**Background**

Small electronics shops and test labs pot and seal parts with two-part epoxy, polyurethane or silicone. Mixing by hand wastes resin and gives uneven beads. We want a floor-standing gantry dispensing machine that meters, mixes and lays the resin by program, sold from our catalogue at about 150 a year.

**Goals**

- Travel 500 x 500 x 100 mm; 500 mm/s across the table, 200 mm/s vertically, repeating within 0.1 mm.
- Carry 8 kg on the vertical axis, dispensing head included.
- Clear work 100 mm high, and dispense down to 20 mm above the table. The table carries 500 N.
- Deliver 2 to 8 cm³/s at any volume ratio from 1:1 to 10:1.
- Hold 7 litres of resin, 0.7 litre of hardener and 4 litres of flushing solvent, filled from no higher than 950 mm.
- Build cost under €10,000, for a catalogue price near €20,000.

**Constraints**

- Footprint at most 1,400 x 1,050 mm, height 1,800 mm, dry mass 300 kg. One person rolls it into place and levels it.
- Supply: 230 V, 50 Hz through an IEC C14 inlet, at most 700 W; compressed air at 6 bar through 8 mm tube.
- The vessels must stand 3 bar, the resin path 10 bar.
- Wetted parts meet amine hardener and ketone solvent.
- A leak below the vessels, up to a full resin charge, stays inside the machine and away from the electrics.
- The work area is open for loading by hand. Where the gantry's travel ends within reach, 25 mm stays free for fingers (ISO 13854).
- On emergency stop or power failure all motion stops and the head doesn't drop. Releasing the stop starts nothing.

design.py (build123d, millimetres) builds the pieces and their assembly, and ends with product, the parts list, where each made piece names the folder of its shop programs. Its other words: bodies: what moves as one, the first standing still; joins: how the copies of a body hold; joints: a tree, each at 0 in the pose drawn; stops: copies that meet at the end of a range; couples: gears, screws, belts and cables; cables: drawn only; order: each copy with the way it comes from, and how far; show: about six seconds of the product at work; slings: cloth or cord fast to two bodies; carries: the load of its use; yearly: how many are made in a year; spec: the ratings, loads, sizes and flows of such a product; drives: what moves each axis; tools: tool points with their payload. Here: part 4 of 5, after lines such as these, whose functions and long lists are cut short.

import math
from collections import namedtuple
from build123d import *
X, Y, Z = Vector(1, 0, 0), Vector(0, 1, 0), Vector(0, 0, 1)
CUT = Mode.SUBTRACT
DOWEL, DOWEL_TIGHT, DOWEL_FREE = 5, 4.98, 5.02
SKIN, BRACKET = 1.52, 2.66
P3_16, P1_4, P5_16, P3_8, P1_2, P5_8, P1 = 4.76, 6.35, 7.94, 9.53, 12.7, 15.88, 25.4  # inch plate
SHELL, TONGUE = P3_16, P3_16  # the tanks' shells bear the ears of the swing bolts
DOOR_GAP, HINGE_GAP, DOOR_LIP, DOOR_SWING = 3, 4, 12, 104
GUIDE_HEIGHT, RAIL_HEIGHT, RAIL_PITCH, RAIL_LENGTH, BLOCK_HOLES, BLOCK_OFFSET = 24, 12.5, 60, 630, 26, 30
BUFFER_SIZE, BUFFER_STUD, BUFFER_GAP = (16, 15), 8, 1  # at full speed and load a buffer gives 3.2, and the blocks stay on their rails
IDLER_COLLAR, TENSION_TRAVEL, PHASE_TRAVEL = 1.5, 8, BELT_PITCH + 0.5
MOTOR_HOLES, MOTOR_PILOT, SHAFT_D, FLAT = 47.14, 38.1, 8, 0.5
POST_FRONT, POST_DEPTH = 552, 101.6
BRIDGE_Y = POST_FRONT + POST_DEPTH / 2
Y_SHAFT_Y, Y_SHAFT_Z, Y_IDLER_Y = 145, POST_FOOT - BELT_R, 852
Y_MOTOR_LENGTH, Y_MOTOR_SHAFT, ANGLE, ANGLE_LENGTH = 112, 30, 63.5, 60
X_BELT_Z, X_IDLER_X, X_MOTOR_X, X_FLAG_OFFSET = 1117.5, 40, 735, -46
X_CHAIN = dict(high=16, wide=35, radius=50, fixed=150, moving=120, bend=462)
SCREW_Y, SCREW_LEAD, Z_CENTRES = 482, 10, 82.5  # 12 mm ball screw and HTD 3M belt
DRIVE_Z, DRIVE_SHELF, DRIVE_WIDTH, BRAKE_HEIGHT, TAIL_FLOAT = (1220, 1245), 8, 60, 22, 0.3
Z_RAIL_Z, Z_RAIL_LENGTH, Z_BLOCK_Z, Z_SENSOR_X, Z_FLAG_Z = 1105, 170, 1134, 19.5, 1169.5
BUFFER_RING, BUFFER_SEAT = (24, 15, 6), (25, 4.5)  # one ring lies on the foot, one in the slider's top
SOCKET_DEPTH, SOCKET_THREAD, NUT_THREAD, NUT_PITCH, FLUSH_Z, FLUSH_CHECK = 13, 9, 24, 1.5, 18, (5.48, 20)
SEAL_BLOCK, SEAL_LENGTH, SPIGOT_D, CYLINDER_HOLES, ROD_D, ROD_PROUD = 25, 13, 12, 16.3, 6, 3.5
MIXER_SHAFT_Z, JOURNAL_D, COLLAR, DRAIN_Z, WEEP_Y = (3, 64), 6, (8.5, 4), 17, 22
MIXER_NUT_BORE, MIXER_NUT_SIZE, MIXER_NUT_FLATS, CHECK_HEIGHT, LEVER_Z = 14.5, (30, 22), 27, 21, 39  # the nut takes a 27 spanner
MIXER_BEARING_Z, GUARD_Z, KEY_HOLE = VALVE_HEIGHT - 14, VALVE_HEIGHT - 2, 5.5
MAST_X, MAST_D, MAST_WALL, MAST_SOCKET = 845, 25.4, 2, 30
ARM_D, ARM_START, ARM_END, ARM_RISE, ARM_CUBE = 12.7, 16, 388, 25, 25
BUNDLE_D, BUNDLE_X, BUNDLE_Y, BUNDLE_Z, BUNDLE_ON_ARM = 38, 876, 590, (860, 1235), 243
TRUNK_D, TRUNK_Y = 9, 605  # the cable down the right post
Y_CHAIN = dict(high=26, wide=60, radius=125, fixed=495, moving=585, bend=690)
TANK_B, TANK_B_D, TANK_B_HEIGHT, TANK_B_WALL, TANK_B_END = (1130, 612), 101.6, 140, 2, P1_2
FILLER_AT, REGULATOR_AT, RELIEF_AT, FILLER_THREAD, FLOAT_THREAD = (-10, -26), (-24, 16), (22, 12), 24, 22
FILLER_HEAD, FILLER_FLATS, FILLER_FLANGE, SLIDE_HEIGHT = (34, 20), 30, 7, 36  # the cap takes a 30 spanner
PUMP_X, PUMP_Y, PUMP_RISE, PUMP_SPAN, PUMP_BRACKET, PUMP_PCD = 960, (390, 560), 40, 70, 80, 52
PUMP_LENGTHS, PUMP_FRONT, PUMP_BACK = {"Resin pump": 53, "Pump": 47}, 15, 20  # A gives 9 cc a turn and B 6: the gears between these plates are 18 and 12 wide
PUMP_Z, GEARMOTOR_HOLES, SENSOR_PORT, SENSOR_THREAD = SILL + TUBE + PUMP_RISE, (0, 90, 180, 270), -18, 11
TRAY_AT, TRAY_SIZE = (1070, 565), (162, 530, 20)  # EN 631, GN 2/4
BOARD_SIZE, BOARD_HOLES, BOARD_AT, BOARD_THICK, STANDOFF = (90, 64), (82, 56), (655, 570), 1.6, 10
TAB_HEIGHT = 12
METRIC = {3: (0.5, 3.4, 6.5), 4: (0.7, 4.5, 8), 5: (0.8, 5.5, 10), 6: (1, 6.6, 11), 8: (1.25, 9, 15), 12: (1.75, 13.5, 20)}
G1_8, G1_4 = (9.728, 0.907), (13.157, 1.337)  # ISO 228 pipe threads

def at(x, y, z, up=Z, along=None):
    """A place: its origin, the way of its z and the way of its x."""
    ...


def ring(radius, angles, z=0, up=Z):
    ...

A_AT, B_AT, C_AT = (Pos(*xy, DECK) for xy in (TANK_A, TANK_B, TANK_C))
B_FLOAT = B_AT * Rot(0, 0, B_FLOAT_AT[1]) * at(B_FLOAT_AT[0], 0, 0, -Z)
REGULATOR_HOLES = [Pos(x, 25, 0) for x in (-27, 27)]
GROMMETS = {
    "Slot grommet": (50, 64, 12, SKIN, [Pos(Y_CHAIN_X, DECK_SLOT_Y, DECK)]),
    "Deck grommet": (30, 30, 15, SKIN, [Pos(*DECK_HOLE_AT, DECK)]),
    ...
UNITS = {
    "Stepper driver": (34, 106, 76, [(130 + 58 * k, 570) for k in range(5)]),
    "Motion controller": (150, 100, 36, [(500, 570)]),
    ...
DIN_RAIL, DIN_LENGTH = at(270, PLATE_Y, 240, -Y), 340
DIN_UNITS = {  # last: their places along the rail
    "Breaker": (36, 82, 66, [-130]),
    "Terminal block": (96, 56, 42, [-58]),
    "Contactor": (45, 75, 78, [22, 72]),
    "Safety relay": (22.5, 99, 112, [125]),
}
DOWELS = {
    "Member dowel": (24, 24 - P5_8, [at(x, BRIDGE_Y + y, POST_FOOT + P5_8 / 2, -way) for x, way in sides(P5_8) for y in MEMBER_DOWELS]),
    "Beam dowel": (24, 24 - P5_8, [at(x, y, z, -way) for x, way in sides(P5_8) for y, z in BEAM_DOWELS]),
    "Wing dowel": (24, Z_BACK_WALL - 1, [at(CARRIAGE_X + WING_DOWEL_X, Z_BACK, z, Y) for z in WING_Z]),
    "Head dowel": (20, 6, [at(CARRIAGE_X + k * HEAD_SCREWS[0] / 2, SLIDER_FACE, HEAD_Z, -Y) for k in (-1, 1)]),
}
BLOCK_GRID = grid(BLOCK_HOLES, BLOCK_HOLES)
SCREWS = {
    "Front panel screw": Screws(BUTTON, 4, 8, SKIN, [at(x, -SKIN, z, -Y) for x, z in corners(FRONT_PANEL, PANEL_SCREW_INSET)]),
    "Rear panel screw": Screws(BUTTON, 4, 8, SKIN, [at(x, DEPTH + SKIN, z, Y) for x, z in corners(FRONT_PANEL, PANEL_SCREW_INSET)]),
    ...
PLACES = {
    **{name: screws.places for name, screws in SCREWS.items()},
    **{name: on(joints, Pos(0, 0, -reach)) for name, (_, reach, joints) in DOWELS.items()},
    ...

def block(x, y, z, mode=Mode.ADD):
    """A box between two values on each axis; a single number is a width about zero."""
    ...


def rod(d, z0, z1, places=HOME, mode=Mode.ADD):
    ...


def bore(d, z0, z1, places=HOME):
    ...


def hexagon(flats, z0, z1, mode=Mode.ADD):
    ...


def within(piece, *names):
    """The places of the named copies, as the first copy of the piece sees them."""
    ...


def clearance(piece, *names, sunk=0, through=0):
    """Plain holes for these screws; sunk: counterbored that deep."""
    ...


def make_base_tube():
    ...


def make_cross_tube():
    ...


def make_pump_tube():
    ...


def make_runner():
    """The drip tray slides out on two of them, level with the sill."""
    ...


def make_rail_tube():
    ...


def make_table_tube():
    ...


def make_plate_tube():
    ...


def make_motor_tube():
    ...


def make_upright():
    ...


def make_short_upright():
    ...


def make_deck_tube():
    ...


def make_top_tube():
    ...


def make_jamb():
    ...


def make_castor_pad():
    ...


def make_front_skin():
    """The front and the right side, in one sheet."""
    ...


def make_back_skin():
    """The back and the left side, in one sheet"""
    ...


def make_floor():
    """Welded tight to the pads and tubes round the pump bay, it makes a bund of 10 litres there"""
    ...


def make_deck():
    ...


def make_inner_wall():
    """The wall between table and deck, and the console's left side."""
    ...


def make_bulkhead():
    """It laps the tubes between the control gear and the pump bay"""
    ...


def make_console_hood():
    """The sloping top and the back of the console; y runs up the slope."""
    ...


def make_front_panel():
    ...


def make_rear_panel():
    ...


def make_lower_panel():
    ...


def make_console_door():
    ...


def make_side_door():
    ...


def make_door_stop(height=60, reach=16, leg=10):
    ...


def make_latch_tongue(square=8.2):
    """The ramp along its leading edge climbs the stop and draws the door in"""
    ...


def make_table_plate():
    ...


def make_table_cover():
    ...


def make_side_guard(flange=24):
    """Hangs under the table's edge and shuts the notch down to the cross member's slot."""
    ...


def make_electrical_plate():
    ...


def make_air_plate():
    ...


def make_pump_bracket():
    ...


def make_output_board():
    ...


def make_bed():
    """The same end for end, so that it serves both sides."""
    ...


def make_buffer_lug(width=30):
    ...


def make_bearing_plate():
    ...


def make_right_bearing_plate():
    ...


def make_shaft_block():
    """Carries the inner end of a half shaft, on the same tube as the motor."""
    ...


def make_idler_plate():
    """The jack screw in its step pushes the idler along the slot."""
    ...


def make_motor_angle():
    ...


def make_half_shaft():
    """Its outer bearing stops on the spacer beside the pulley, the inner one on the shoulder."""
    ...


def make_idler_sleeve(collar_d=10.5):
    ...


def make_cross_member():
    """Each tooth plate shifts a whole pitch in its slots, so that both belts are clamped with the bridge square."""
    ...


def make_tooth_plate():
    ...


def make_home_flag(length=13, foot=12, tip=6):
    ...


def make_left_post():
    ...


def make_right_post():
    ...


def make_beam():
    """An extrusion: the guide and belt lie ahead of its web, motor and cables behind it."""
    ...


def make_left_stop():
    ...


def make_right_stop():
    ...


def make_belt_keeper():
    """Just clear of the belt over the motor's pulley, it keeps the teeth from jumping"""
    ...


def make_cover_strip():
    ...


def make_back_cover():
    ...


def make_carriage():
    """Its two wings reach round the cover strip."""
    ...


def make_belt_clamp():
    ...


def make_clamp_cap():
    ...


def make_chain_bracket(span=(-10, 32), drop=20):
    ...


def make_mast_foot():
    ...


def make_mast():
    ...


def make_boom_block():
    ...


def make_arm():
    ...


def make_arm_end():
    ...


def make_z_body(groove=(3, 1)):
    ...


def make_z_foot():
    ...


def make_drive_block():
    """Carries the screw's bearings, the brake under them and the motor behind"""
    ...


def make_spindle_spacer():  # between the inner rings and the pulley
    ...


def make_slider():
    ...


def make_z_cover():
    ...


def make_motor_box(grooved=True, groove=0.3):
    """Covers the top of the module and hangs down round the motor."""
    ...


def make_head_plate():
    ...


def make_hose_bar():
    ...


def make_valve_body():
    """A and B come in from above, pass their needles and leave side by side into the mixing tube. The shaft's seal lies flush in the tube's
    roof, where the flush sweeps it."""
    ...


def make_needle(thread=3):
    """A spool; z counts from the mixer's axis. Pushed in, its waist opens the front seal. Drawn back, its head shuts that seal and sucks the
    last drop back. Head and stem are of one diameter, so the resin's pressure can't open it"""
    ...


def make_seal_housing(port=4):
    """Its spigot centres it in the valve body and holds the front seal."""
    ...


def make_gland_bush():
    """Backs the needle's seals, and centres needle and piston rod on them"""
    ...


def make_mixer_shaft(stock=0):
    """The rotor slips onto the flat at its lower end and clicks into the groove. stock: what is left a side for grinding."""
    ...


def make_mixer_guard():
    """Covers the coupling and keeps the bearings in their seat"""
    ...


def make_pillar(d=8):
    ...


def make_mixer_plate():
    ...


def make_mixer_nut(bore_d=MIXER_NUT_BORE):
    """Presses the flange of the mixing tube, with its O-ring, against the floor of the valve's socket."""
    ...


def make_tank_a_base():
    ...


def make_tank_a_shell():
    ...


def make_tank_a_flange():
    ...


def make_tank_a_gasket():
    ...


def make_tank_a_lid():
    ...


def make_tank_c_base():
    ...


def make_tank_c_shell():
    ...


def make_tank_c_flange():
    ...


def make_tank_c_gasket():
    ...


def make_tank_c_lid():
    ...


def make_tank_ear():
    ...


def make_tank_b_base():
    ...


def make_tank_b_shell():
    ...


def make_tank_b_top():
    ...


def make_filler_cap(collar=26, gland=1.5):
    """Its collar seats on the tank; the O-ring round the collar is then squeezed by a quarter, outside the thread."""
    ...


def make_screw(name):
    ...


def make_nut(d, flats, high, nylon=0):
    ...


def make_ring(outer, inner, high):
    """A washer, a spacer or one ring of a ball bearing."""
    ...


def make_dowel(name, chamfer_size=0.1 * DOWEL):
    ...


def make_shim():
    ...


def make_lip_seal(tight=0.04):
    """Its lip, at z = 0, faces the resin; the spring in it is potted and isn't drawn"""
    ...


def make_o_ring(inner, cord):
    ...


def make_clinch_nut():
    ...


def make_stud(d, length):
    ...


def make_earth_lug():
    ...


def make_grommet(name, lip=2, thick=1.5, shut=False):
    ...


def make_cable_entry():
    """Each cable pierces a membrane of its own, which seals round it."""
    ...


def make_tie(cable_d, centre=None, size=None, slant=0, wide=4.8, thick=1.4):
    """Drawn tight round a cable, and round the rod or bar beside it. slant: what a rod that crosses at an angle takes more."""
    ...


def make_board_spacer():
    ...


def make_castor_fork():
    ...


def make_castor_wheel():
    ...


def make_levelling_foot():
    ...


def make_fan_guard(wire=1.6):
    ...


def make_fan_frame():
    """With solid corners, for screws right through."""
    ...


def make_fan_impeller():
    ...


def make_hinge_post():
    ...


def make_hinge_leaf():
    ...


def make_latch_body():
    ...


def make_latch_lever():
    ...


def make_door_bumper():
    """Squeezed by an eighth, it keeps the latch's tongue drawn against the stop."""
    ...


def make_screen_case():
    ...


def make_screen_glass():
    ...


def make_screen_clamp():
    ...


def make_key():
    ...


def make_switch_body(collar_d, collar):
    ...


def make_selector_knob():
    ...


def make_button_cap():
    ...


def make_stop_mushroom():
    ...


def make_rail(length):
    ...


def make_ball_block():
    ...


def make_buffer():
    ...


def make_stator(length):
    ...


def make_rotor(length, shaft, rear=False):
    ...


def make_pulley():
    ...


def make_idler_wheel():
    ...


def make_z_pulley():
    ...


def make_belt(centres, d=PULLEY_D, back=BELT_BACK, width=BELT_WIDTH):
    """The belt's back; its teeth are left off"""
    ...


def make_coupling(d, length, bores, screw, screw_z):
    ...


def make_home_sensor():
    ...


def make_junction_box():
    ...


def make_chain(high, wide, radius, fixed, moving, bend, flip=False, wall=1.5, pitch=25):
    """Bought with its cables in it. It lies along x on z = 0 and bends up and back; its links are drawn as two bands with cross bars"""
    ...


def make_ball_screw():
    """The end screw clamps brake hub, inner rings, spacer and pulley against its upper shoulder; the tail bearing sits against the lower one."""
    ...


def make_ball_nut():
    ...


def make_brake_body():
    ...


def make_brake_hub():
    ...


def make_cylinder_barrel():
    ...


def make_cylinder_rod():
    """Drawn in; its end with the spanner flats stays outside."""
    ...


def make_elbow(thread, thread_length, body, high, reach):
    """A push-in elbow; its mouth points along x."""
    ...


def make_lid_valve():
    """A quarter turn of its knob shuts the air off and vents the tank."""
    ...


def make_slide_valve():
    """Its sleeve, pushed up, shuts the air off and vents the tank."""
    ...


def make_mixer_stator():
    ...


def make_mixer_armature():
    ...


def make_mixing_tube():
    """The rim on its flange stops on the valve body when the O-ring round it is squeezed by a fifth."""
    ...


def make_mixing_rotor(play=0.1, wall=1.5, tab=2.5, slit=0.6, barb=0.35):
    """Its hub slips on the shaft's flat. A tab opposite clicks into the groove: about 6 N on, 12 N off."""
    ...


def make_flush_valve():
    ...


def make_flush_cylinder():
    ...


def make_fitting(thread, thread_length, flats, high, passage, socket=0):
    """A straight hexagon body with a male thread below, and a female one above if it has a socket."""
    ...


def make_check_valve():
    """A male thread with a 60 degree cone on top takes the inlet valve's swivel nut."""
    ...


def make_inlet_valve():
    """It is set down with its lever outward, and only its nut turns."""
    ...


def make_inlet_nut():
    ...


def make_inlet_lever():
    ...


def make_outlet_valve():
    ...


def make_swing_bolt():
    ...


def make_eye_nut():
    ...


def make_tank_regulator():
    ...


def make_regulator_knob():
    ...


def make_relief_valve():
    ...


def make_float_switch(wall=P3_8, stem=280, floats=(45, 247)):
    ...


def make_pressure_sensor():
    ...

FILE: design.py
def make_gearmotor_case():
    with BuildPart() as part:
        rod(60, -65, 0)
        rod(40, 0, 3)
        block(56.4, 56.4, (-141, -65))
        bore(14.05, -25, 3)
        bore(5, -10, 0, ring(PUMP_PCD / 2, GEARMOTOR_HOLES))
    return part.part


def make_drive_shaft(z0, z1, flat_z):
    with BuildPart() as part:
        rod(14, z0, z1)
        block((6, 8), 14, flat_z, CUT)
    return part.part


def make_pump_shaft(name):
    return make_drive_shaft(-33, PUMP_LENGTHS[name] - PUMP_BACK, (-33, -10))


def make_pump_body(name):
    """Three plates round a pair of gears; the inlet is on top, the outlet behind, and its gauge port in the end."""
    long = PUMP_LENGTHS[name]
    back = long - PUMP_BACK
    with BuildPart() as part:
        for z0, z1, side in ((0, PUMP_FRONT, 62), (PUMP_FRONT, back, 60), (back, long, 62)):
            block(side, side, (z0, z1))
        rod(40, -3, 0)
        for way in (X, -Y):
            rod(16, 30, 48, at(0, 0, long - PUMP_BACK / 2, way))
        bore(14.05, -3, back)
        bore(G1_4[0], long - SENSOR_THREAD, long, Pos(0, SENSOR_PORT, 0))
        clearance(f"{name} body", f"{name} screw")
    return part.part


def make_drip_tray(wall=0.8, rim=12):
    wide, long, high = TRAY_SIZE
    with BuildPart() as part:
        for inset, z0, z1, mode in ((0, high - wall, high, Mode.ADD), (rim, 0, high, Mode.ADD), (rim + wall, wall, high, CUT)):
            with BuildSketch(Plane.XY.offset(z0)):
                RectangleRounded(wide - 2 * inset, long - 2 * inset, 32 - inset)
            extrude(amount=z1 - z0, mode=mode)
    return part.part


def make_earth_tab():
    with BuildPart() as part:
        block(20, 14, (0, 1))
        block(0.8, 6.3, (0, TAB_HEIGHT))
    return part.part


def regulator(side, stem, span):
    """A body on its bracket, with the gauge in front; span: from the end of its bowl to the top of its knob."""
    block(66, (-10, 33), (0, 3))
    block(side, side, (0, side + 6))
    rod(stem, *span, at(0, 0, side / 2 + 6, Y))
    rod(side, side + 6, side + 22)
    bore(METRIC[4][1], 0, 3, REGULATOR_HOLES)


def make_air_regulator():
    with BuildPart() as part:
        regulator(40, 34, (-85, 55))
        block((20, 45), 32, (14, 40))  # dump valve
        block((28, 37), 30, (40, 54))
    return part.part


def make_flush_regulator():
    with BuildPart() as part:
        regulator(32, 24, (-42, 16))
    return part.part


def make_valve_manifold():
    with BuildPart() as part:
        block(58, 94, (0, 3))
        block(58, 70, (0, 22))
        with GridLocations(0, 18, 1, 4):
            block((-40, 29), 15, (22, 50))
        bore(METRIC[4][1], 0, 3, [Pos(0, y, 0) for y in (-41, 41)])
    return part.part


def make_air_inlet():
    with BuildPart() as part:
        hexagon(20, 0, 8)
        rod(16, -22, 0)
        rod(13, 8, 14)
        bore(8, -22, 14)
    return part.part


def make_mains_inlet():
    with BuildPart() as part:
        block(52, 56, (0, 3))
        block(27, 47, (-45, 0))
        block(22, (2, 18), (-14, 3), CUT)
        clearance("Mains inlet", "Inlet screw")
    return part.part


def make_unit(name):
    """A case with a foot above and below, and its two rows of keyed plugs in front."""
    wide, high, deep, _ = UNITS[name]
    with BuildPart() as part:
        block(wide, high, (0, deep))
        block(min(wide, 40), high + 24, (0, 2))
        block(wide - 14, (4 - high / 2, 16 - high / 2), (deep, deep + 9))
        block(wide - 14, (high / 2 - 16, high / 2 - 4), (deep, deep + 9))
        bore(METRIC[4][1], 0, 2, [Pos(0, k * (high / 2 + 6), 0) for k in (-1, 1)])
    return part.part


def make_din_rail():
    """EN 60715 top-hat rail, 35 x 7.5"""
    with BuildPart() as part:
        block(DIN_LENGTH, 27, (0, 7.5))
        block(DIN_LENGTH, 35, (6.5, 7.5))
        block(DIN_LENGTH, 25, (1, 7.5), CUT)
        clearance("DIN rail", "DIN rail screw")
    return part.part


def make_din_unit(name):
    wide, high, deep, _ = DIN_UNITS[name]
    with BuildPart() as part:
        block(wide, high, (4, deep - 16))
        block(wide, 44, (4, deep))
        block(wide, 35, (6.5, 7.5), CUT)
        block(wide, 33.6, (4, 7.5), CUT)
    return part.part


def copies(name, piece):
    return [place * piece for place in PLACES[name]]


def screws(name):
    return copies(name, make_screw(name))


if __name__ == "__main__":
    assembly = Compound(children=[
        *copies("Base tube", make_base_tube()),  # Base tube
        *copies("Cross tube", make_cross_tube()),  # Cross tube
        *copies("Pump tube", make_pump_tube()),  # Pump tube
        *copies("Runner", make_runner()),  # Runner
        *copies("Plate tube", make_plate_tube()),  # Plate tube
        *copies("Upright", make_upright()),  # Upright
        *copies("Short upright", make_short_upright()),  # Short upright
        *copies("Deck tube", make_deck_tube()),  # Deck tube
        *copies("Rail tube", make_rail_tube()),  # Rail tube
        *copies("Motor tube", make_motor_tube()),  # Motor tube
        *copies("Top tube", make_top_tube()),  # Top tube
        *copies("Table tube", make_table_tube()),  # Table tube
        *copies("Floor", make_floor()),  # Floor
        *copies("Deck", make_deck()),  # Deck
        *copies("Front skin", make_front_skin()),  # Front skin
        *copies("Back skin", make_back_skin()),  # Back skin
        *copies("Inner wall", make_inner_wall()),  # Inner wall
        *copies("Bulkhead", make_bulkhead()),  # Bulkhead
        *copies("Console hood", make_console_hood()),  # Console hood
        *copies("Jamb", make_jamb()),  # Jamb
        *copies("Castor pad", make_castor_pad()),  # Castor pad
        *copies("Castor fork", make_castor_fork()),  # Castor fork
        *copies("Castor wheel", make_castor_wheel()),  # Castor wheel
        *copies("Levelling foot", make_levelling_foot()),  # Levelling foot
        *copies("Front panel", make_front_panel()),  # Front panel
        *copies("Lower panel", make_lower_panel()),  # Lower panel
        *copies("Rear panel", make_rear_panel()),  # Rear panel
        *copies("Front clinch nut", make_clinch_nut()),  # Front clinch nut
        *copies("Back clinch nut", make_clinch_nut()),  # Back clinch nut
        *copies("Deck clinch nut", make_clinch_nut()),  # Deck clinch nut
        *copies("Panel stud", make_stud(4, 10)),  # Panel stud
        *copies("Panel nut", make_nut(4, 7, 3.2, 1.8)),  # Panel nut
        *copies("Fan guard", make_fan_guard()),  # Fan guard
        *copies("Fan frame", make_fan_frame()),  # Fan frame
        *copies("Fan impeller", make_fan_impeller()),  # Fan impeller
        *copies("Fan nut", make_nut(4, 7, 3.2, 1.8)),  # Fan nut
        *copies("Console door", make_console_door()),  # Console door
        *copies("Side door", make_side_door()),  # Side door
        *copies("Hinge post", make_hinge_post()),  # Hinge post
        *copies("Hinge leaf", make_hinge_leaf()),  # Hinge leaf
        *copies("Latch body", make_latch_body()),  # Latch body
        *copies("Latch lever", make_latch_lever()),  # Latch lever
        *copies("Latch tongue", make_latch_tongue()),  # Latch tongue
        *copies("Tongue washer", make_ring(12, 4.3, 1)),  # Tongue washer
        *copies("Door stop", make_door_stop()),  # Door stop
        *copies("Door bumper", make_door_bumper()),  # Door bumper
        *copies("Table plate", make_table_plate()),  # Table plate
        *copies("Table cover", make_table_cover()),  # Table cover
        *copies("Side guard", make_side_guard()),  # Side guard

        *copies("Screen case", make_screen_case()),  # Screen case
        *copies("Screen glass", make_screen_glass()),  # Screen glass
        *copies("Screen clamp", make_screen_clamp()),  # Screen clamp
        *copies("Key", make_key()),  # Key
        *copies("Key nut", make_nut(16, 19, 3)),  # Key nut
        *copies("Selector body", make_switch_body(29, 13)),  # Selector body
        *copies("Selector knob", make_selector_knob()),  # Selector knob
        *copies("Button body", make_switch_body(32, 4)),  # Button body
        *copies("Button cap", make_button_cap()),  # Button cap
        *copies("Stop body", make_switch_body(31, 20)),  # Stop body
        *copies("Stop mushroom", make_stop_mushroom()),  # Stop mushroom
        *copies("Switch nut", make_nut(22, 27, 5)),  # Switch nut
        *copies("Bed", make_bed()),  # Bed
        *copies("Shim", make_shim()),  # Shim
        *copies("Y rail", make_rail(RAIL_LENGTH)),  # Y rail
        *copies("Y block", make_ball_block()),  # Y block
        *copies("Buffer", make_buffer()),  # Buffer
        *copies("Buffer lug", make_buffer_lug()),  # Buffer lug
        *copies("Bearing plate", make_bearing_plate()),  # Bearing plate
        *copies("Right bearing plate", make_right_bearing_plate()),  # Right bearing plate
        *copies("Shaft block", make_shaft_block()),  # Shaft block
        *copies("Shaft spacer", make_ring(12, 8.1, IDLER_COLLAR)),  # Shaft spacer
        *copies("Idler plate", make_idler_plate()),  # Idler plate
        *copies("Motor angle", make_motor_angle()),  # Motor angle
        *copies("Y stator", make_stator(Y_MOTOR_LENGTH)),  # Y stator
        *copies("Y rotor", make_rotor(Y_MOTOR_LENGTH, Y_MOTOR_SHAFT, rear=True)),  # Y rotor
        *copies("Y coupling", make_coupling(20, 30, (SHAFT_D, SHAFT_D), 4, 9)),  # Y coupling
        *copies("Half shaft", make_half_shaft()),  # Half shaft
        *copies("Shaft bearing inner", make_ring(12.5, 8, 7)),  # Shaft bearing inner
        *copies("Shaft bearing outer", make_ring(22, 12.6, 7)),  # Shaft bearing outer
        *copies("Pulley", make_pulley()),  # Pulley
        *copies("Y belt", make_belt(Y_IDLER_Y - Y_SHAFT_Y)),  # Y belt
        *copies("Idler sleeve", make_idler_sleeve()),  # Idler sleeve
        *copies("Idler wheel", make_idler_wheel()),  # Idler wheel
        *copies("Idler bearing inner", make_ring(10.6, 8, 5)),  # Idler bearing inner
        *copies("Idler bearing outer", make_ring(16, 10.7, 5)),  # Idler bearing outer
        *copies("Idler washer", make_ring(10, 5.3, 1)),  # Idler washer
        *copies("Slot washer", make_ring(10, 5.3, 1)),  # Slot washer
        *copies("Idler nut", make_nut(5, 8, 4.7, 1.5)),  # Idler nut
        *copies("Cross member", make_cross_member()),  # Cross member
        *copies("Tooth plate", make_tooth_plate()),  # Tooth plate
        *copies("Home sensor", make_home_sensor()),  # Home sensor
        *copies("Home flag", make_home_flag()),  # Home flag
        *copies("Left post", make_left_post()),  # Left post
        *copies("Right post", make_right_post()),  # Right post
        *copies("Beam", make_beam()),  # Beam
        *copies("Left stop", make_left_stop()),  # Left stop
        *copies("Right stop", make_right_stop()),  # Right stop
        *copies("Belt keeper", make_belt_keeper()),  # Belt keeper
        *copies("Cover strip", make_cover_strip()),  # Cover strip
        *copies("Back cover", make_back_cover()),  # Back cover
        *copies("Junction box", make_junction_box()),  # Junction box
        *copies("X rail", make_rail(RAIL_LENGTH)),  # X rail
        *copies("X block", make_ball_block()),  # X block
        *copies("X stator", make_stator(76)),  # X stator
        *copies("X rotor", make_rotor(76, 32)),  # X rotor
        *copies("X belt", make_belt(X_MOTOR_X - X_IDLER_X)),  # X belt
        *copies("Carriage", make_carriage()),  # Carriage
        *copies("Belt clamp", make_belt_clamp()),  # Belt clamp
        *copies("Clamp cap", make_clamp_cap()),  # Clamp cap
        *copies("Chain nut", make_nut(4, 7, 3.2, 1.8)),  # Chain nut
        *copies("X chain", make_chain(**X_CHAIN)),  # X chain
        *copies("Y chain", make_chain(**Y_CHAIN, flip=True)),  # Y chain
        *copies("Chain bracket", make_chain_bracket()),  # Chain bracket
        *copies("Mast foot", make_mast_foot()),  # Mast foot
        *copies("Mast", make_mast()),  # Mast
        *copies("Boom block", make_boom_block()),  # Boom block
        *copies("Arm", make_arm()),  # Arm
        *copies("Arm end", make_arm_end()),  # Arm end
        *copies("Z body", make_z_body()),  # Z body
        *copies("Z foot", make_z_foot()),  # Z foot
        *copies("Drive block", make_drive_block()),  # Drive block
        *copies("Z cover", make_z_cover()),  # Z cover
        *copies("Motor box", make_motor_box()),  # Motor box
        *copies("Z rail", make_rail(Z_RAIL_LENGTH)),  # Z rail
        *copies("Z block", make_ball_block()),  # Z block
        *copies("Slider", make_slider()),  # Slider
        *copies("Ball screw", make_ball_screw()),  # Ball screw
        *copies("Ball nut", make_ball_nut()),  # Ball nut
        *copies("Brake body", make_brake_body()),  # Brake body
        *copies("Brake hub", make_brake_hub()),  # Brake hub
        *copies("Spindle bearing inner", make_ring(12.5, 8, 7)),  # Spindle bearing inner
        *copies("Spindle bearing outer", make_ring(22, 12.6, 7)),  # Spindle bearing outer
        *copies("Tail bearing inner", make_ring(10.2, 6, 6)),  # Tail bearing inner
        *copies("Tail bearing outer", make_ring(19, 10.3, 6)),  # Tail bearing outer
        *copies("Spindle spacer", make_spindle_spacer()),  # Spindle spacer
        *copies("Buffer ring", make_ring(*BUFFER_RING)),  # Buffer ring
        *copies("Top buffer", make_ring(*BUFFER_RING)),  # Top buffer
        *copies("Z stator", make_stator(56)),  # Z stator
        *copies("Z rotor", make_rotor(56, 27)),  # Z rotor
        *copies("Z pulley", make_z_pulley()),  # Z pulley
        *copies("Spindle washer", make_ring(10, 5.3, 1)),  # Spindle washer
        *copies("Z belt", make_belt(Z_CENTRES, 18.3, 1.2, 9)),  # Z belt
        *copies("Head plate", make_head_plate()),  # Head plate
        *copies("Hose bar", make_hose_bar()),  # Hose bar
        *copies("Valve body", make_valve_body()),  # Valve body
        *copies("Needle", make_needle()),  # Needle
        *copies("Seal housing", make_seal_housing()),  # Seal housing
        *copies("Gland bush", make_gland_bush()),  # Gland bush
        *copies("Cylinder barrel", make_cylinder_barrel()),  # Cylinder barrel
        *copies("Cylinder rod", make_cylinder_rod()),  # Cylinder rod
        *copies("Needle seal", make_lip_seal()),  # Needle seal
        *copies("Shaft seal", make_lip_seal()),  # Shaft seal
        *copies("Face seal", make_o_ring(8, 1.5)),  # Face seal
        *copies("Housing seal", make_o_ring(SPIGOT_D, 1.5)),  # Housing seal
        *copies("Tube seal", make_o_ring(19, 1.5)),  # Tube seal
        *copies("Air elbow", make_elbow(5, 4, 10, 18, 16)),  # Air elbow
        *copies("Mixer shaft", make_mixer_shaft()),  # Mixer shaft
        *copies("Mixer coupling", make_coupling(14, 18, (JOURNAL_D, JOURNAL_D), 3, 5)),  # Mixer coupling
        *copies("Mixer bearing inner", make_ring(10.2, 6, 6)),  # Mixer bearing inner
        *copies("Mixer bearing outer", make_ring(19, 10.3, 6)),  # Mixer bearing outer
        *copies("Mixer guard", make_mixer_guard()),  # Mixer guard
        *copies("Mixer spacer", make_ring(9, 6.2, MIXER_SHAFT_Z[1] - 8 - GUARD_Z)),  # Mixer spacer
        *copies("Pillar", make_pillar()),  # Pillar
        *copies("Mixer plate", make_mixer_plate()),  # Mixer plate
        *copies("Mixer stator", make_mixer_stator()),  # Mixer stator
        *copies("Mixer armature", make_mixer_armature()),  # Mixer armature
        *copies("Mixing tube", make_mixing_tube()),  # Mixing tube
        *copies("Mixing rotor", make_mixing_rotor()),  # Mixing rotor
        *copies("Mixer nut", make_mixer_nut()),  # Mixer nut
        *copies("Flush valve", make_flush_valve()),  # Flush valve
        *copies("Flush cylinder", make_flush_cylinder()),  # Flush cylinder
        *copies("Flush fitting", make_fitting(5, 4, 11, 34, 2)),  # Flush fitting
        *copies("Flush inlet", make_elbow(5, 4, 9, 14, 14)),  # Flush inlet
        *copies("Flush check", make_ring(FLUSH_CHECK[0] + 0.02, 2, 7.3)),  # Flush check
        *copies("Check valve", make_check_valve()),  # Check valve
        *copies("Inlet valve", make_inlet_valve()),  # Inlet valve
        *copies("Inlet lever", make_inlet_lever()),  # Inlet lever
        *copies("Inlet nut", make_inlet_nut()),  # Inlet nut
        *copies("Tank A base", make_tank_a_base()),  # Tank A base
        *copies("Tank A shell", make_tank_a_shell()),  # Tank A shell
        *copies("Tank A flange", make_tank_a_flange()),  # Tank A flange
        *copies("Tank A gasket", make_tank_a_gasket()),  # Tank A gasket
        *copies("Tank A lid", make_tank_a_lid()),  # Tank A lid
        *copies("Tank C base", make_tank_c_base()),  # Tank C base
        *copies("Tank C shell", make_tank_c_shell()),  # Tank C shell
        *copies("Tank C flange", make_tank_c_flange()),  # Tank C flange
        *copies("Tank C gasket", make_tank_c_gasket()),  # Tank C gasket
        *copies("Tank C lid", make_tank_c_lid()),  # Tank C lid
        *copies("Tank ear", make_tank_ear()),  # Tank ear
        *copies("Swing bolt", make_swing_bolt()),  # Swing bolt
        *copies("Swing nut", make_nut(8, 13, 6.8, 2.4)),  # Swing nut
        *copies("Eye nut", make_eye_nut()),  # Eye nut
        *copies("Tank B base", make_tank_b_base()),  # Tank B base
        *copies("Tank B shell", make_tank_b_shell()),  # Tank B shell
        *copies("Tank B top", make_tank_b_top()),  # Tank B top
        *copies("Filler cap", make_filler_cap()),  # Filler cap
        *copies("Filler seal", make_o_ring(26, 2)),  # Filler seal
        *copies("Slide valve", make_slide_valve()),  # Slide valve
        *copies("Tank regulator", make_tank_regulator()),  # Tank regulator
        *copies("Regulator knob", make_regulator_knob()),  # Regulator knob
        *copies("Relief valve", make_relief_valve()),  # Relief valve
        *copies("Lid valve", make_lid_valve()),  # Lid valve
        *copies("Float switch", make_float_switch()),  # Float switch
        *copies("Tank B float", make_float_switch(TANK_B_END, 52, [20])),  # Tank B float
        *copies("Outlet valve", make_outlet_valve()),  # Outlet valve
        *copies("Strainer", make_fitting(G1_4[0], 7, 27, 55, 8)),  # Strainer
        *copies("Pump bracket", make_pump_bracket()),  # Pump bracket
        *copies("Gearmotor case", make_gearmotor_case()),  # Gearmotor case
        *copies("Gearmotor output", make_drive_shaft(-25, 33, (10, 33))),  # Gearmotor output
        *copies("Resin pump body", make_pump_body("Resin pump")),  # Resin pump body
        *copies("Resin pump shaft", make_pump_shaft("Resin pump")),  # Resin pump shaft
        *copies("Pump body", make_pump_body("Pump")),  # Pump body
        *copies("Pump shaft", make_pump_shaft("Pump")),  # Pump shaft
        *copies("Pump nut", make_nut(6, 10, 5.2, 1.8)),  # Pump nut
        *copies("Pump coupling", make_coupling(30, 40, (14, 14), 5, 12)),  # Pump coupling
        *copies("Pressure sensor", make_pressure_sensor()),  # Pressure sensor
        *copies("Drip tray", make_drip_tray()),  # Drip tray
        *copies("Air plate", make_air_plate()),  # Air plate
        *copies("Air regulator", make_air_regulator()),  # Air regulator
        *copies("Flush regulator", make_flush_regulator()),  # Flush regulator
        *copies("Valve manifold", make_valve_manifold()),  # Valve manifold
        *copies("Air inlet", make_air_inlet()),  # Air inlet
        *copies("Air inlet nut", make_nut(16, 20, 5)),  # Air inlet nut
        *copies("Mains inlet", make_mains_inlet()),  # Mains inlet
        *copies("Electrical plate", make_electrical_plate()),  # Electrical plate
        *copies("DIN rail", make_din_rail()),  # DIN rail
        *copies("Stepper driver", make_unit("Stepper driver")),  # Stepper driver
        *copies("Motion controller", make_unit("Motion controller")),  # Motion controller
        *copies("PLC", make_unit("PLC")),  # PLC
        *copies("Mixer driver", make_unit("Mixer driver")),  # Mixer driver
        *copies("Logic supply", make_unit("Logic supply")),  # Logic supply
        *copies("Motor supply", make_unit("Motor supply")),  # Motor supply
        *copies("Breaker", make_din_unit("Breaker")),  # Breaker
        *copies("Contactor", make_din_unit("Contactor")),  # Contactor
        *copies("Safety relay", make_din_unit("Safety relay")),  # Safety relay
        *copies("Terminal block", make_din_unit("Terminal block")),  # Terminal block
        *copies("Earth stud", make_stud(4, 10)),  # Earth stud
        *copies("Earth lug", make_earth_lug()),  # Earth lug
        *copies("Earth nut", make_nut(4, 7, 3.2, 1.8)),  # Earth nut
        *copies("Earth tab", make_earth_tab()),  # Earth tab
        *copies("Slot grommet", make_grommet("Slot grommet")),  # Slot grommet
        *copies("Deck grommet", make_grommet("Deck grommet")),  # Deck grommet
        *copies("Hatch grommet", make_grommet("Hatch grommet")),  # Hatch grommet
        *copies("Cable entry", make_cable_entry()),  # Cable entry
        *copies("Beam grommet", make_grommet("Beam grommet")),  # Beam grommet
        *copies("Web grommet", make_grommet("Web grommet")),  # Web grommet
        *copies("Box grommet", make_grommet("Box grommet")),  # Box grommet
        *copies("Lead grommet", make_grommet("Lead grommet")),  # Lead grommet
        *copies("Mast tie", make_tie(BUNDLE_D, (MAST_X - BUNDLE_X, BRIDGE_Y - BUNDLE_Y), MAST_D)),  # Mast tie
        *copies("Arm tie", make_tie(BUNDLE_D, (-(BUNDLE_D + ARM_D) / 2, 0), ARM_D, 3.2)),  # Arm tie
        *copies("Bundle tie", make_tie(BUNDLE_D)),  # Bundle tie
        *copies("Bar tie", make_tie(BUNDLE_D, (0, (BUNDLE_D + P1_4 + 1) / 2), (P1, P1_4))),  # Bar tie
        *copies("Post tie", make_tie(TRUNK_D, (-(TRUNK_D + P5_8 + 1) / 2, BRIDGE_Y - TRUNK_Y), (P5_8, POST_DEPTH))),  # Post tie
        *copies("Output board", make_output_board()),  # Output board
        *copies("Board spacer", make_board_spacer()),  # Board spacer
        *copies("Member dowel", make_dowel("Member dowel")),  # Member dowel
        *copies("Beam dowel", make_dowel("Beam dowel")),  # Beam dowel
        *copies("Wing dowel", make_dowel("Wing dowel")),  # Wing dowel
        *copies("Head dowel", make_dowel("Head dowel")),  # Head dowel
        *screws("Front panel screw"),  # Front panel screw
        *screws("Rear panel screw"),  # Rear panel screw
        *screws("Fan screw"),  # Fan screw
        *screws("Latch screw"),  # Latch screw
        *screws("Tongue screw"),  # Tongue screw
        *screws("Inlet screw"),  # Inlet screw
        *screws("Screen screw"),  # Screen screw
        *screws("Table screw"),  # Table screw
        *screws("Guard screw"),  # Guard screw
        *screws("Bed screw"),  # Bed screw
        *screws("Y rail screw"),  # Y rail screw
        *screws("Y block screw"),  # Y block screw
        *screws("Bearing plate screw"),  # Bearing plate screw
        *screws("Idler plate screw"),  # Idler plate screw
        *screws("Y motor screw"),  # Y motor screw
        *screws("Angle screw"),  # Angle screw
        *screws("Shaft block screw"),  # Shaft block screw
        *screws("Jack screw"),  # Jack screw
        *screws("Y pulley screw"),  # Y pulley screw
        *screws("Y coupling screw"),  # Y coupling screw
        *screws("Y idler screw"),  # Y idler screw
        *screws("Tooth plate screw"),  # Tooth plate screw
        *screws("Y sensor screw"),  # Y sensor screw
        *screws("Y flag screw"),  # Y flag screw
        *screws("Member screw"),  # Member screw
        *screws("Beam screw"),  # Beam screw
        *screws("X stop screw"),  # X stop screw
        *screws("Keeper screw"),  # Keeper screw
        *screws("Strip screw"),  # Strip screw
        *screws("Back cover screw"),  # Back cover screw
        *screws("X rail screw"),  # X rail screw
        *screws("X block screw"),  # X block screw
        *screws("X motor screw"),  # X motor screw
        *screws("X pulley screw"),  # X pulley screw
        *screws("X idler screw"),  # X idler screw
        *screws("X clamp screw"),  # X clamp screw
        *screws("X cap screw"),  # X cap screw
        *screws("X sensor screw"),  # X sensor screw
        *screws("X flag screw"),  # X flag screw
        *screws("Junction screw"),  # Junction screw
        *screws("Wing screw"),  # Wing screw
        *screws("Z rail screw"),  # Z rail screw
        *screws("Z block screw"),  # Z block screw
        *screws("Z foot screw"),  # Z foot screw
        *screws("Drive block screw"),  # Drive block screw
        *screws("Z motor screw"),  # Z motor screw
        *screws("Z pulley screw"),  # Z pulley screw
        *screws("Spindle end screw"),  # Spindle end screw
        *screws("Brake screw"),  # Brake screw
        *screws("Ball nut screw"),  # Ball nut screw
        *screws("Z sensor screw"),  # Z sensor screw
        *screws("Z flag screw"),  # Z flag screw
        *screws("Z cover screw"),  # Z cover screw
        *screws("Motor box screw"),  # Motor box screw
        *screws("X chain screw"),  # X chain screw
        *screws("X chain end screw"),  # X chain end screw
        *screws("Head plate screw"),  # Head plate screw
        *screws("Hose bar screw"),  # Hose bar screw
        *screws("Valve screw"),  # Valve screw
        *screws("Cylinder screw"),  # Cylinder screw
        *screws("Flush valve screw"),  # Flush valve screw
        *screws("Pillar screw"),  # Pillar screw
        *screws("Mixer motor screw"),  # Mixer motor screw
        *screws("Mixer coupling screw"),  # Mixer coupling screw
        *screws("Mast foot screw"),  # Mast foot screw
        *screws("Mast screw"),  # Mast screw
        *screws("Arm screw"),  # Arm screw
        *screws("Y chain screw"),  # Y chain screw
        *screws("Y chain end screw"),  # Y chain end screw
        *screws("Tank A screw"),  # Tank A screw
        *screws("Tank C screw"),  # Tank C screw
        *screws("Tank B screw"),  # Tank B screw
        *screws("Swing pin"),  # Swing pin
        *screws("Pump bracket screw"),  # Pump bracket screw
        *screws("Gearmotor screw"),  # Gearmotor screw
        *screws("Resin pump screw"),  # Resin pump screw
        *screws("Pump screw"),  # Pump screw
        *screws("Pump coupling screw"),  # Pump coupling screw
        *screws("Air plate screw"),  # Air plate screw
        *screws("Regulator screw"),  # Regulator screw
        *screws("Manifold screw"),  # Manifold screw
        *screws("Plate screw"),  # Plate screw
        *screws("DIN rail screw"),  # DIN rail screw
        *screws("Board screw"),  # Board screw
        *screws("Stepper driver screw"),  # Stepper driver screw
        *screws("Motion controller screw"),  # Motion controller screw
        *screws("PLC screw"),  # PLC screw
        *screws("Mixer driver screw"),  # Mixer driver screw
        *screws("Logic supply screw"),  # Logic supply screw
        *screws("Motor supply screw"),  # Motor supply screw
    ])

STAINLESS, ALUMINIUM, EXTRUDED = "stainless steel 304", "aluminium 6061-T6", "aluminium 6063-T6"
BRUSHED, ANODISED, STEEL = "stainless steel", "aluminium", "steel C45"
CLINCH_STEEL = "stainless steel 420"  # clinch nuts and studs are of the hardened kind that is sold for 304 sheet


def every(*names):
    """The copies of these pieces; a name with a number is one copy."""
    return [copy for name in names for copy in ([f"{name}-{k + 1}" for k in range(len(PLACES[name]))] if name in PLACES else [name])]


def some(name, *numbers):
    return [f"{name}-{k}" for k in numbers]


def made(material, finish, *names, **words):
    return {name: {"folder": name.lower().replace(" ", "_"), "material": material, "finish": finish, **words} for name in names}


def bought(name, material=None, finish=None, grams=None, *threads, **words):
    given = {"bought": name, "material": material, "finish": finish, "grams": grams, "threads": list(threads), **words}
    return {key: value for key, value in given.items() if value}


def thread(d, pitch, z0, z1, place=Location(), male=False):
    start, end = (tuple(round(v, 3) for v in (place * Pos(0, 0, z)).position) for z in (z0, z1))
    return {"male": male, "d": d, "pitch": pitch, "from": start, "to": end}


def male(d, pitch, z0, z1):
    return thread(d, pitch, z0, z1, male=True)


def threads(d, z0, z1, places):
    return [thread(d, METRIC[d][0], z0, z1, place) for place in places]


def radial(d, r0, r1, *heights):
    return threads(d, r0, r1, [at(0, 0, z, X) for z in heights])


GUIDE, CASTOR, FAN_UNIT = "linear guide EGH15CA on rail EGR15U", "levelling castor 65 mm, stem M12", "fan with brushless motor, 120 x 25, 24 V 4 W"
HINGE, LATCH, HMI = "concealed weld-on hinge with a loose pin", "lever cam latch", "touchscreen 7 inch 24 V 8 W"
SELECTOR, PUSH, STOP = "selector switch 22 mm", "push button 22 mm", "emergency stop switch 22 mm, 2 NC 10 A"
MOTOR_Y, MOTOR_X, MOTOR_Z = (f"stepper motor NEMA 23, {size}" for size in ("112 long, two shafts, 3 Nm 4 A", "76 long, 2 Nm 3 A", "56 long, 1.2 Nm 3 A"))
BALL_SCREW, BRAKE, CYLINDER = "ball screw 1210 C7 with nut", "spring-applied brake 24 V 5 W, 0.5 Nm", "compact air cylinder 12 x 5, double acting"
MIXER_MOTOR, MIXER_UNIT, FLUSH = "DC motor 36 mm 24 V 30 W", "dynamic mixing tube 12 mm with rotor", "air-operated flush valve with purge-air port, stainless and PTFE"
GEARMOTOR = "stepper motor NEMA 23 2 Nm 3 A with planetary gearbox 10:1"
PUMP = {name: f"gear metering pump {cc} cc, stainless, with bypass valve 10 bar" for name, cc in zip(PUMP_LENGTHS, (9, 6))}
INLET = "ball valve with swivel nut G1/4, stainless"
BLOCK_THREADS = threads(4, GUIDE_HEIGHT, GUIDE_HEIGHT - 6, BLOCK_GRID)
PIECES = {
    **made(STAINLESS, BRUSHED, "Base tube", "Cross tube", "Pump tube", "Plate tube", "Upright", "Short upright", "Deck tube", "Rail tube", "Motor tube",
           "Top tube", "Table tube", "Jamb", "Floor", "Deck", "Front skin", "Back skin", "Inner wall", "Console hood", "Castor pad", "Front panel",
           "Lower panel", "Rear panel", "Console door", "Side door", "Door stop", "Latch tongue", "Table cover", "Air plate", "Pump bracket",
           "Home flag", "Chain bracket", "Mast", "Tank ear", "Runner", "Bulkhead", "Buffer lug"),
    **made(STAINLESS, "chrome", "Tank A base", "Tank A shell", "Tank A flange", "Tank A lid", "Tank C base", "Tank C shell", "Tank C flange", "Tank C lid",
           "Tank B shell"),
    **made(STAINLESS, "chrome", "Tank B base", threads=[thread(FLOAT_THREAD, 1.5, 0, -TANK_B_END, B_AT.inverse() * B_FLOAT)]),
    **made(STAINLESS, "chrome", "Tank B top", threads=[thread(FILLER_THREAD, 1.5, 0, -TANK_B_END, Pos(*FILLER_AT, 0))]),
    **made("stainless steel 303", "chrome", "Filler cap", threads=[male(FILLER_THREAD, 1.5, -2.5, -12.5)]),
    **made("stainless steel 303", BRUSHED, "Half shaft", "Idler sleeve", "Spindle spacer", "Needle"),
    **made("stainless steel 420", BRUSHED, "Mixer shaft"),
    **made("stainless steel 303", BRUSHED, "Valve body", threads=[thread(NUT_THREAD, NUT_PITCH, 0, SOCKET_THREAD)]),
    **made("acetal (POM)", "white plastic", "Seal housing", "Gland bush"),
    **made("acetal (POM)", "white plastic", "Mixer nut", threads=[male(NUT_THREAD, NUT_PITCH, 0, 6.45)]),
    **made("rubber EPDM", "black rubber", "Tank A gasket", "Tank C gasket"),  # amine hardeners and ketone solvents wet only EPDM and PTFE seals
    **made(STEEL, "chrome", "Arm"),
    **made(STAINLESS, "black paint", "Side guard"),
    **made(ALUMINIUM, ANODISED, "Table plate", "Bed", "Bearing plate", "Idler plate", "Motor angle", "Cross member", "Tooth plate", "Left post", "Right post",
           "Carriage", "Belt clamp", "Clamp cap", "Mast foot", "Boom block", "Arm end", "Z foot", "Slider", "Z cover", "Head plate", "Hose bar", "Pillar",
           "Mixer plate", "Mixer guard", "Electrical plate", "Right bearing plate", "Shaft block", "Left stop", "Right stop", "Belt keeper"),
    **made(ALUMINIUM, "black aluminium", "Drive block"),
    **made(EXTRUDED, ANODISED, "Beam", "Cover strip", "Z body"),
    **made("aluminium 5052-H32", ANODISED, "Back cover", "Motor box"),
    **made("FR4", "green plastic", "Output board"),
    **{name: bought(f"{s.kind} M{s.size}x{s.length}", finish=BRUSHED) for name, s in SCREWS.items()},
    **{name: bought(f"ISO2338 {DOWEL}x{length}", finish=BRUSHED) for name, (length, *_) in DOWELS.items()},
    **dict.fromkeys(("Front clinch nut", "Back clinch nut", "Deck clinch nut"), bought("CLINCH M4", CLINCH_STEEL, BRUSHED)),
    **dict.fromkeys(("Panel nut", "Fan nut", "Earth nut", "Chain nut"), bought("ISO10511 M4")), "Pump nut": bought("ISO7040 M6"),
    **dict.fromkeys(("Idler washer", "Slot washer", "Spindle washer"), bought("ISO7089 M5")),
    "Tongue washer": bought("large washer 4.3 x 12 x 1", STAINLESS),
    **dict.fromkeys(("Shaft bearing inner", "Shaft bearing outer", "Spindle bearing inner", "Spindle bearing outer"), bought("BEARING 608")),
    **dict.fromkeys(("Tail bearing inner", "Tail bearing outer", "Mixer bearing inner", "Mixer bearing outer"), bought("BEARING 626")),
    **dict.fromkeys(("Idler bearing inner", "Idler bearing outer"), bought("BEARING 688")),
    **dict.fromkeys(("Needle seal", "Shaft seal"), bought("spring-energised lip seal 5 x 9 x 2.5", "PTFE", "white plastic")),
    **{name: bought(f"ORING {size}", "rubber EPDM") for name, size in (("Face seal", "8x1.5"), ("Housing seal", "12x1.5"), ("Tube seal", "19x1.5"), ("Filler seal", "26x2"))},
    "Shim": bought("laminated shim 17 x 40 x 1, peels by 0.05", STAINLESS, BRUSHED),
    "Shaft spacer": bought("spacer ring 8 x 12 x 1.5", STAINLESS, BRUSHED), "Mixer spacer": bought("spacer 6.2 x 9 x 12", STAINLESS, BRUSHED),
    **dict.fromkeys(("Panel stud", "Earth stud"), bought("STUD M4x10", CLINCH_STEEL, BRUSHED)),
    "Idler nut": bought("ISO7040 M5"), "Swing nut": bought("ISO7040 M8", finish=BRUSHED),
    "Drip tray": bought("deep-drawn pan GN 2/4-20", STAINLESS, BRUSHED), "Earth tab": bought("weld-on earth tab, blade 6.3", STAINLESS, BRUSHED),
    "Earth lug": bought("ring terminal M4", "copper", "tin"),
    **{name: bought(f"rubber grommet {long} x {wide}", "rubber EPDM", "black rubber") for name, (long, wide, *_) in GROMMETS.items()},
    "Cable entry": bought("membrane grommet plate 112 x 56 for 15 cables, IP65", "rubber EPDM", "black rubber"),
    **dict.fromkeys(("Mast tie", "Arm tie", "Bundle tie", "Bar tie", "Post tie"), bought("cable tie 4.8 wide", "PA6", "white plastic", flexible=True)),
    "Board spacer": bought("hexagon spacer M3x10", "brass C360", None, None, male(3, 0.5, 0, -5), thread(3, 0.5, STANDOFF, 3)),
    "Castor fork": bought(CASTOR, "mild steel S235", "zinc steel", 420, male(12, 1.75, 0, 12)),
    "Castor wheel": bought(CASTOR, "PA6", "#5a1f1c plastic", 120), "Levelling foot": bought(CASTOR, "mild steel S235", "zinc steel", 150),
    "Fan guard": bought("wire finger guard 120", "mild steel S235", "chrome"),
    "Fan frame": bought(FAN_UNIT, "PBT-GF30", "black plastic", 120), "Fan impeller": bought(FAN_UNIT, "PBT-GF30", "black plastic", 60),
    "Hinge post": bought(HINGE, STAINLESS), "Hinge leaf": bought(HINGE, STAINLESS),
    "Latch body": bought(LATCH, "zinc", "#8d9aa0 paint", None, *threads(3, 0, 4.5, [Pos(0, y, 0) for y in (-25, -50)])),
    "Latch lever": bought(LATCH, "zinc", "chrome", None, thread(4, 0.7, -DOOR_LIP - SKIN - TONGUE + 0.2, 9 - DOOR_LIP - SKIN)),
    "Door bumper": bought("self-adhesive rubber bumper 8 x 12", "rubber EPDM", "black rubber"),
    "Screen case": bought(HMI, "ABS", "#3a3a3f plastic", 560), "Screen glass": bought(HMI, "glass", "#1682d8 plastic"),
    "Screen clamp": bought("panel clamp M4", "mild steel S235", "zinc steel", None, thread(4, 0.7, -16, -12, Pos(6, 0, 0))),
    "Key": bought("flush push button 16 mm", "PA6", "#3c3c38 plastic", 12, male(16, 1, 0, -12)),
    "Key nut": bought("panel nut M16x1", "brass C360", None, None, thread(16, 1, 0, 3)),
    "Selector body": bought(SELECTOR, "PA6", "chrome", 50, male(22, 1, 0, -14)), "Selector knob": bought(SELECTOR, "PA6", "black plastic"),
    "Button body": bought(PUSH, "PA6", "chrome", 40, male(22, 1, 0, -14)), "Button cap": bought(PUSH, "PC", "#8c1420 plastic"),
    "Stop body": bought(STOP, "PA6", "#f2a81e plastic", 50, male(22, 1, 0, -14)), "Stop mushroom": bought(STOP, "PA6", "#d41c1c plastic"),
    "Switch nut": bought("panel nut M22x1", "PA6", "black plastic", None, thread(22, 1, 0, 5)),
    **dict.fromkeys(("Y rail", "X rail", "Z rail"), bought(GUIDE, "hardened shaft steel", "steel")),
    **dict.fromkeys(("Y block", "X block", "Z block"), bought(GUIDE, "hardened shaft steel", "steel", 150, *BLOCK_THREADS)),
    "Buffer": bought("polyurethane buffer 16 x 15, 90 Shore A, stud M6", "TPU", "black rubber", None, male(6, 1, 0, -BUFFER_STUD)),
    "Buffer ring": bought("self-adhesive rubber buffer ring", "rubber NR", "black rubber"),
    "Top buffer": bought("self-adhesive polyurethane buffer ring 24 x 15 x 6, 90 Shore A", "TPU", "black rubber"),
    "Y stator": bought(MOTOR_Y, STEEL, "black paint", 1150), "Y rotor": bought(MOTOR_Y, STEEL, "steel", 550),
    "X stator": bought(MOTOR_X, STEEL, "black paint", 750), "X rotor": bought(MOTOR_X, STEEL, "steel", 350),
    "Z stator": bought(MOTOR_Z, STEEL, "black paint", 500), "Z rotor": bought(MOTOR_Z, STEEL, "steel", 220),
    "Y coupling": bought("jaw coupling 20 x 30, bores 8", ALUMINIUM, ANODISED, None, *radial(4, 4, 10, -9, 9)),
    "Mixer coupling": bought("beam coupling 14 x 18, bores 6", ALUMINIUM, ANODISED, None, *radial(3, 3, 7, -5, 5)),
    "Pump coupling": bought("jaw coupling 30 x 40, bores 14", ALUMINIUM, ANODISED, None, *radial(5, 7, 15, -12, 12)),
    "Pulley": bought("timing pulley HTD 5M, 18 teeth", ALUMINIUM, ANODISED, None, *radial(4, 4, 9, 13)),
    "Idler wheel": bought("idler pulley HTD 5M, 18 teeth", ALUMINIUM, ANODISED),
    "Z pulley": bought("timing pulley HTD 3M, 20 teeth", ALUMINIUM, ANODISED, None, *radial(4, 4, 9, 4.5)),
    **dict.fromkeys(("Y belt", "X belt"), bought("timing belt HTD 5M, 15 wide, steel cords", "TPU", "black rubber")),
    "Z belt": bought("timing belt HTD 225-3M, 9 wide", "rubber CR", "black rubber"),
    "Junction box": bought("terminal box, 16 poles with keyed plugs", "PA6 V0", "grey plastic", 60),
    "Home sensor": bought("slotted photoelectric sensor 24 V", "PBT-GF30", "black plastic"),
    # Both chains are strings of hinged links, each drawn as one flexible band
    "X chain": bought("cable chain 16 x 35, R50, with its cables and plugs", "PA6", "black plastic", flexible=True),
    "Y chain": bought("cable chain 26 x 60, R125, with its cables, hoses and plugs", "PA6", "black plastic", flexible=True),
    "Ball screw": bought(BALL_SCREW, "hardened shaft steel", "steel", None, thread(5, 0.8, DRIVE_Z[1] - DRIVE_Z[0] + BRAKE_HEIGHT + 18.5, DRIVE_Z[1] - DRIVE_Z[0] + BRAKE_HEIGHT + 5.5)),
    "Ball nut": bought(BALL_SCREW, "hardened shaft steel", "steel"),
    "Brake body": bought(BRAKE, STEEL, "blackened steel", 100), "Brake hub": bought(BRAKE, STEEL, "steel"),
    "Cylinder barrel": bought(CYLINDER, ALUMINIUM, ANODISED, None, *threads(5, 0, -4.5, within("Cylinder barrel", "Air elbow")[:2])),
    "Cylinder rod": bought(CYLINDER, STAINLESS, None, None, thread(3, 0.5, -ROD_PROUD, 7 - ROD_PROUD)),
    "Air elbow": bought("push-in elbow M5, tube 4", "PBT-GF30", "#2f5fb4 plastic", None, male(5, 0.8, 0, -4)),
    "Mixer stator": bought(MIXER_MOTOR, STEEL, "black paint", 150, *threads(3, 0, 5, [Pos(0, y, 0) for y in (-12.5, 12.5)])),
    "Mixer armature": bought(MIXER_MOTOR, STEEL, "steel", 80),
    "Mixing tube": bought(MIXER_UNIT, "PP", "#e3ccd2 plastic"), "Mixing rotor": bought(MIXER_UNIT, "acetal (POM)", "#b06a78 plastic"),
    "Flush valve": bought(FLUSH, STAINLESS, "#e6e6ee paint", 200, *threads(5, 0, -4.5, within("Flush valve", "Flush inlet"))),
    "Flush cylinder": bought(FLUSH, ALUMINIUM, "#eaa52c paint", 60, *threads(5, 0, -5, within("Flush cylinder", "Flush fitting"))),
    "Flush fitting": bought("push-in speed controller M5, tube 6", "PBT-GF30", "#d6d66e plastic", None, male(5, 0.8, 0, -4)),
    "Flush inlet": bought("elbow M5 with non-return valve, stainless", STAINLESS, BRUSHED, None, male(5, 0.8, 0, -4)),
    "Flush check": bought("insert check valve 5.5, stainless", STAINLESS, BRUSHED),
    "Check valve": bought("check valve G1/8 to G1/4 cone, stainless", STAINLESS, "#c9b596 paint", None, male(*G1_8, 0, -6), male(*G1_4, CHECK_HEIGHT, CHECK_HEIGHT - 9)),
    "Inlet valve": bought(INLET, STAINLESS, BRUSHED), "Inlet lever": bought(INLET, "PA6", "#d2cc4e plastic"),
    "Inlet nut": bought(INLET, STAINLESS, BRUSHED, None, thread(*G1_4, -8, 3)),
    "Swing bolt": bought("eye bolt DIN 444 M8x85", STAINLESS, BRUSHED, None, male(8, 1.25, 50, 85)),
    "Eye nut": bought("eye nut DIN 582 M8", STAINLESS, BRUSHED, None, thread(8, 1.25, 0, 8.5)),
    "Tank regulator": bought("air regulator G1/8 with gauge", "zinc", "black paint", 130, male(*G1_8, 0, -7)),
    "Regulator knob": bought("air regulator G1/8 with gauge", "ABS", "#7c1622 plastic"),
    "Relief valve": bought("relief valve G1/8 with pull ring, 3 bar, stainless", STAINLESS, BRUSHED, None, male(*G1_8, 0, -7)),
    "Lid valve": bought("3/2 shut-off and vent valve G1/8 with non-return valve, tube 6", "PBT-GF30", "black plastic", None, male(*G1_8, 0, -7)),
    "Slide valve": bought("3/2 shut-off and vent slide valve G1/8 with non-return valve", ALUMINIUM, "black aluminium", None,
                          male(*G1_8, 0, -7), thread(*G1_8, SLIDE_HEIGHT, SLIDE_HEIGHT - 9)),
    "Float switch": bought("float switch 24 V, high and low level", STAINLESS, BRUSHED, 110, male(FLOAT_THREAD, 1.5, 0, -P3_8)),
    "Tank B float": bought("float switch 24 V, low level", STAINLESS, BRUSHED, 70, male(FLOAT_THREAD, 1.5, 0, -TANK_B_END)),
    "Pressure sensor": bought("pressure sensor G1/4, flush diaphragm, 0-16 bar, 24 V, 4-20 mA", STAINLESS, BRUSHED, 90, male(*G1_4, 0, -9)),
    "Outlet valve": bought("ball valve G1/4, stainless", STAINLESS, BRUSHED, None, male(*G1_4, 0, -7), thread(*G1_4, 50, 41)),
    "Strainer": bought("in-line strainer G1/4, stainless", STAINLESS, BRUSHED, 140, male(*G1_4, 0, -7)),
    "Gearmotor case": bought(GEARMOTOR, STEEL, "black paint", 1900, *threads(5, 0, -10, ring(PUMP_PCD / 2, GEARMOTOR_HOLES))),

    "Gearmotor output": bought(GEARMOTOR, STEEL, "steel"),
    **{f"{name} body": bought(PUMP[name], "stainless steel 420", BRUSHED, None, thread(*G1_4, long, long - SENSOR_THREAD, Pos(0, SENSOR_PORT, 0)))
       for name, long in PUMP_LENGTHS.items()},
    **{f"{name} shaft": bought(PUMP[name], "stainless steel 420", BRUSHED) for name in PUMP},
    "Air regulator": bought("filter regulator G1/4 with gauge and lockable dump valve", "zinc", "grey paint", 440),
    "Flush regulator": bought("air regulator G1/8 with gauge and bracket", "zinc", "grey paint", 150),
    "Valve manifold": bought("manifold with four 5/2 solenoid valves 24 V 3 W, spring return", ALUMINIUM, "grey paint", 560),
    "Air inlet": bought("bulkhead push-in union, tube 8", "brass C360", "chrome", None, male(16, 1, 0, -22)),
    "Air inlet nut": bought("panel nut M16x1", "brass C360", "chrome", None, thread(16, 1, 0, 5)),
    "Mains inlet": bought("mains inlet IEC C14 with switch, fuse, filter and insulating boot, 250 V 10 A", "PA6 V0", "black plastic", 110),
    "DIN rail": bought("top-hat rail 35 x 7.5", "galvanised steel DX51D", "zinc steel"),
    "Stepper driver": bought("microstep driver 20-50 V 4.2 A with brake output", ALUMINIUM, "black paint", 280),
    "Motion controller": bought("three-axis motion controller 24 V 10 W", "steel DC01", "grey paint", 520),
    "PLC": bought("PLC 24 V 10 W, 16 inputs, 16 outputs, two pulse trains, two analogue inputs and one output", "PC-ABS V0", "light grey plastic", 550),
    "Mixer driver": bought("DC motor driver 24 V 5 A with current limit, stall alarm and 0-10 V speed input", ALUMINIUM, "black paint", 150),
    "Logic supply": bought("switching power supply 230 V to 24 V 6.5 A", "aluminium 5052-H32", ANODISED, 480),
    "Motor supply": bought("switching power supply 230 V to 48 V 10 A", "aluminium 5052-H32", ANODISED, 1100),
    "Breaker": bought("residual-current circuit breaker 2 pole 230 V C6, 30 mA", "PA6 V0", "white plastic", 220),
    "Contactor": bought("contactor 3 poles 9 A with mirror contact, coil 24 V", "PA6 V0", "grey plastic", 350),
    "Safety relay": bought("safety relay 24 V 2 W, two channels, monitored reset, 3 NO + 1 NC", "PA6 V0", "yellow plastic", 190),
    "Terminal block": bought("terminal blocks 2.5 mm2, with earth terminals", "PA6 V0", "grey plastic", 180),
}


# What moves as one

# Castors, levelling feet, switches, valve levers, swing bolts and lids are worked by hand, but are drawn fixed
# Each belt runs round, and the ties on the free arch ride with the bundle; they are listed with the nearest body
IDLER_RINGS = [(1, 2), (3, 4), (5, 6)]
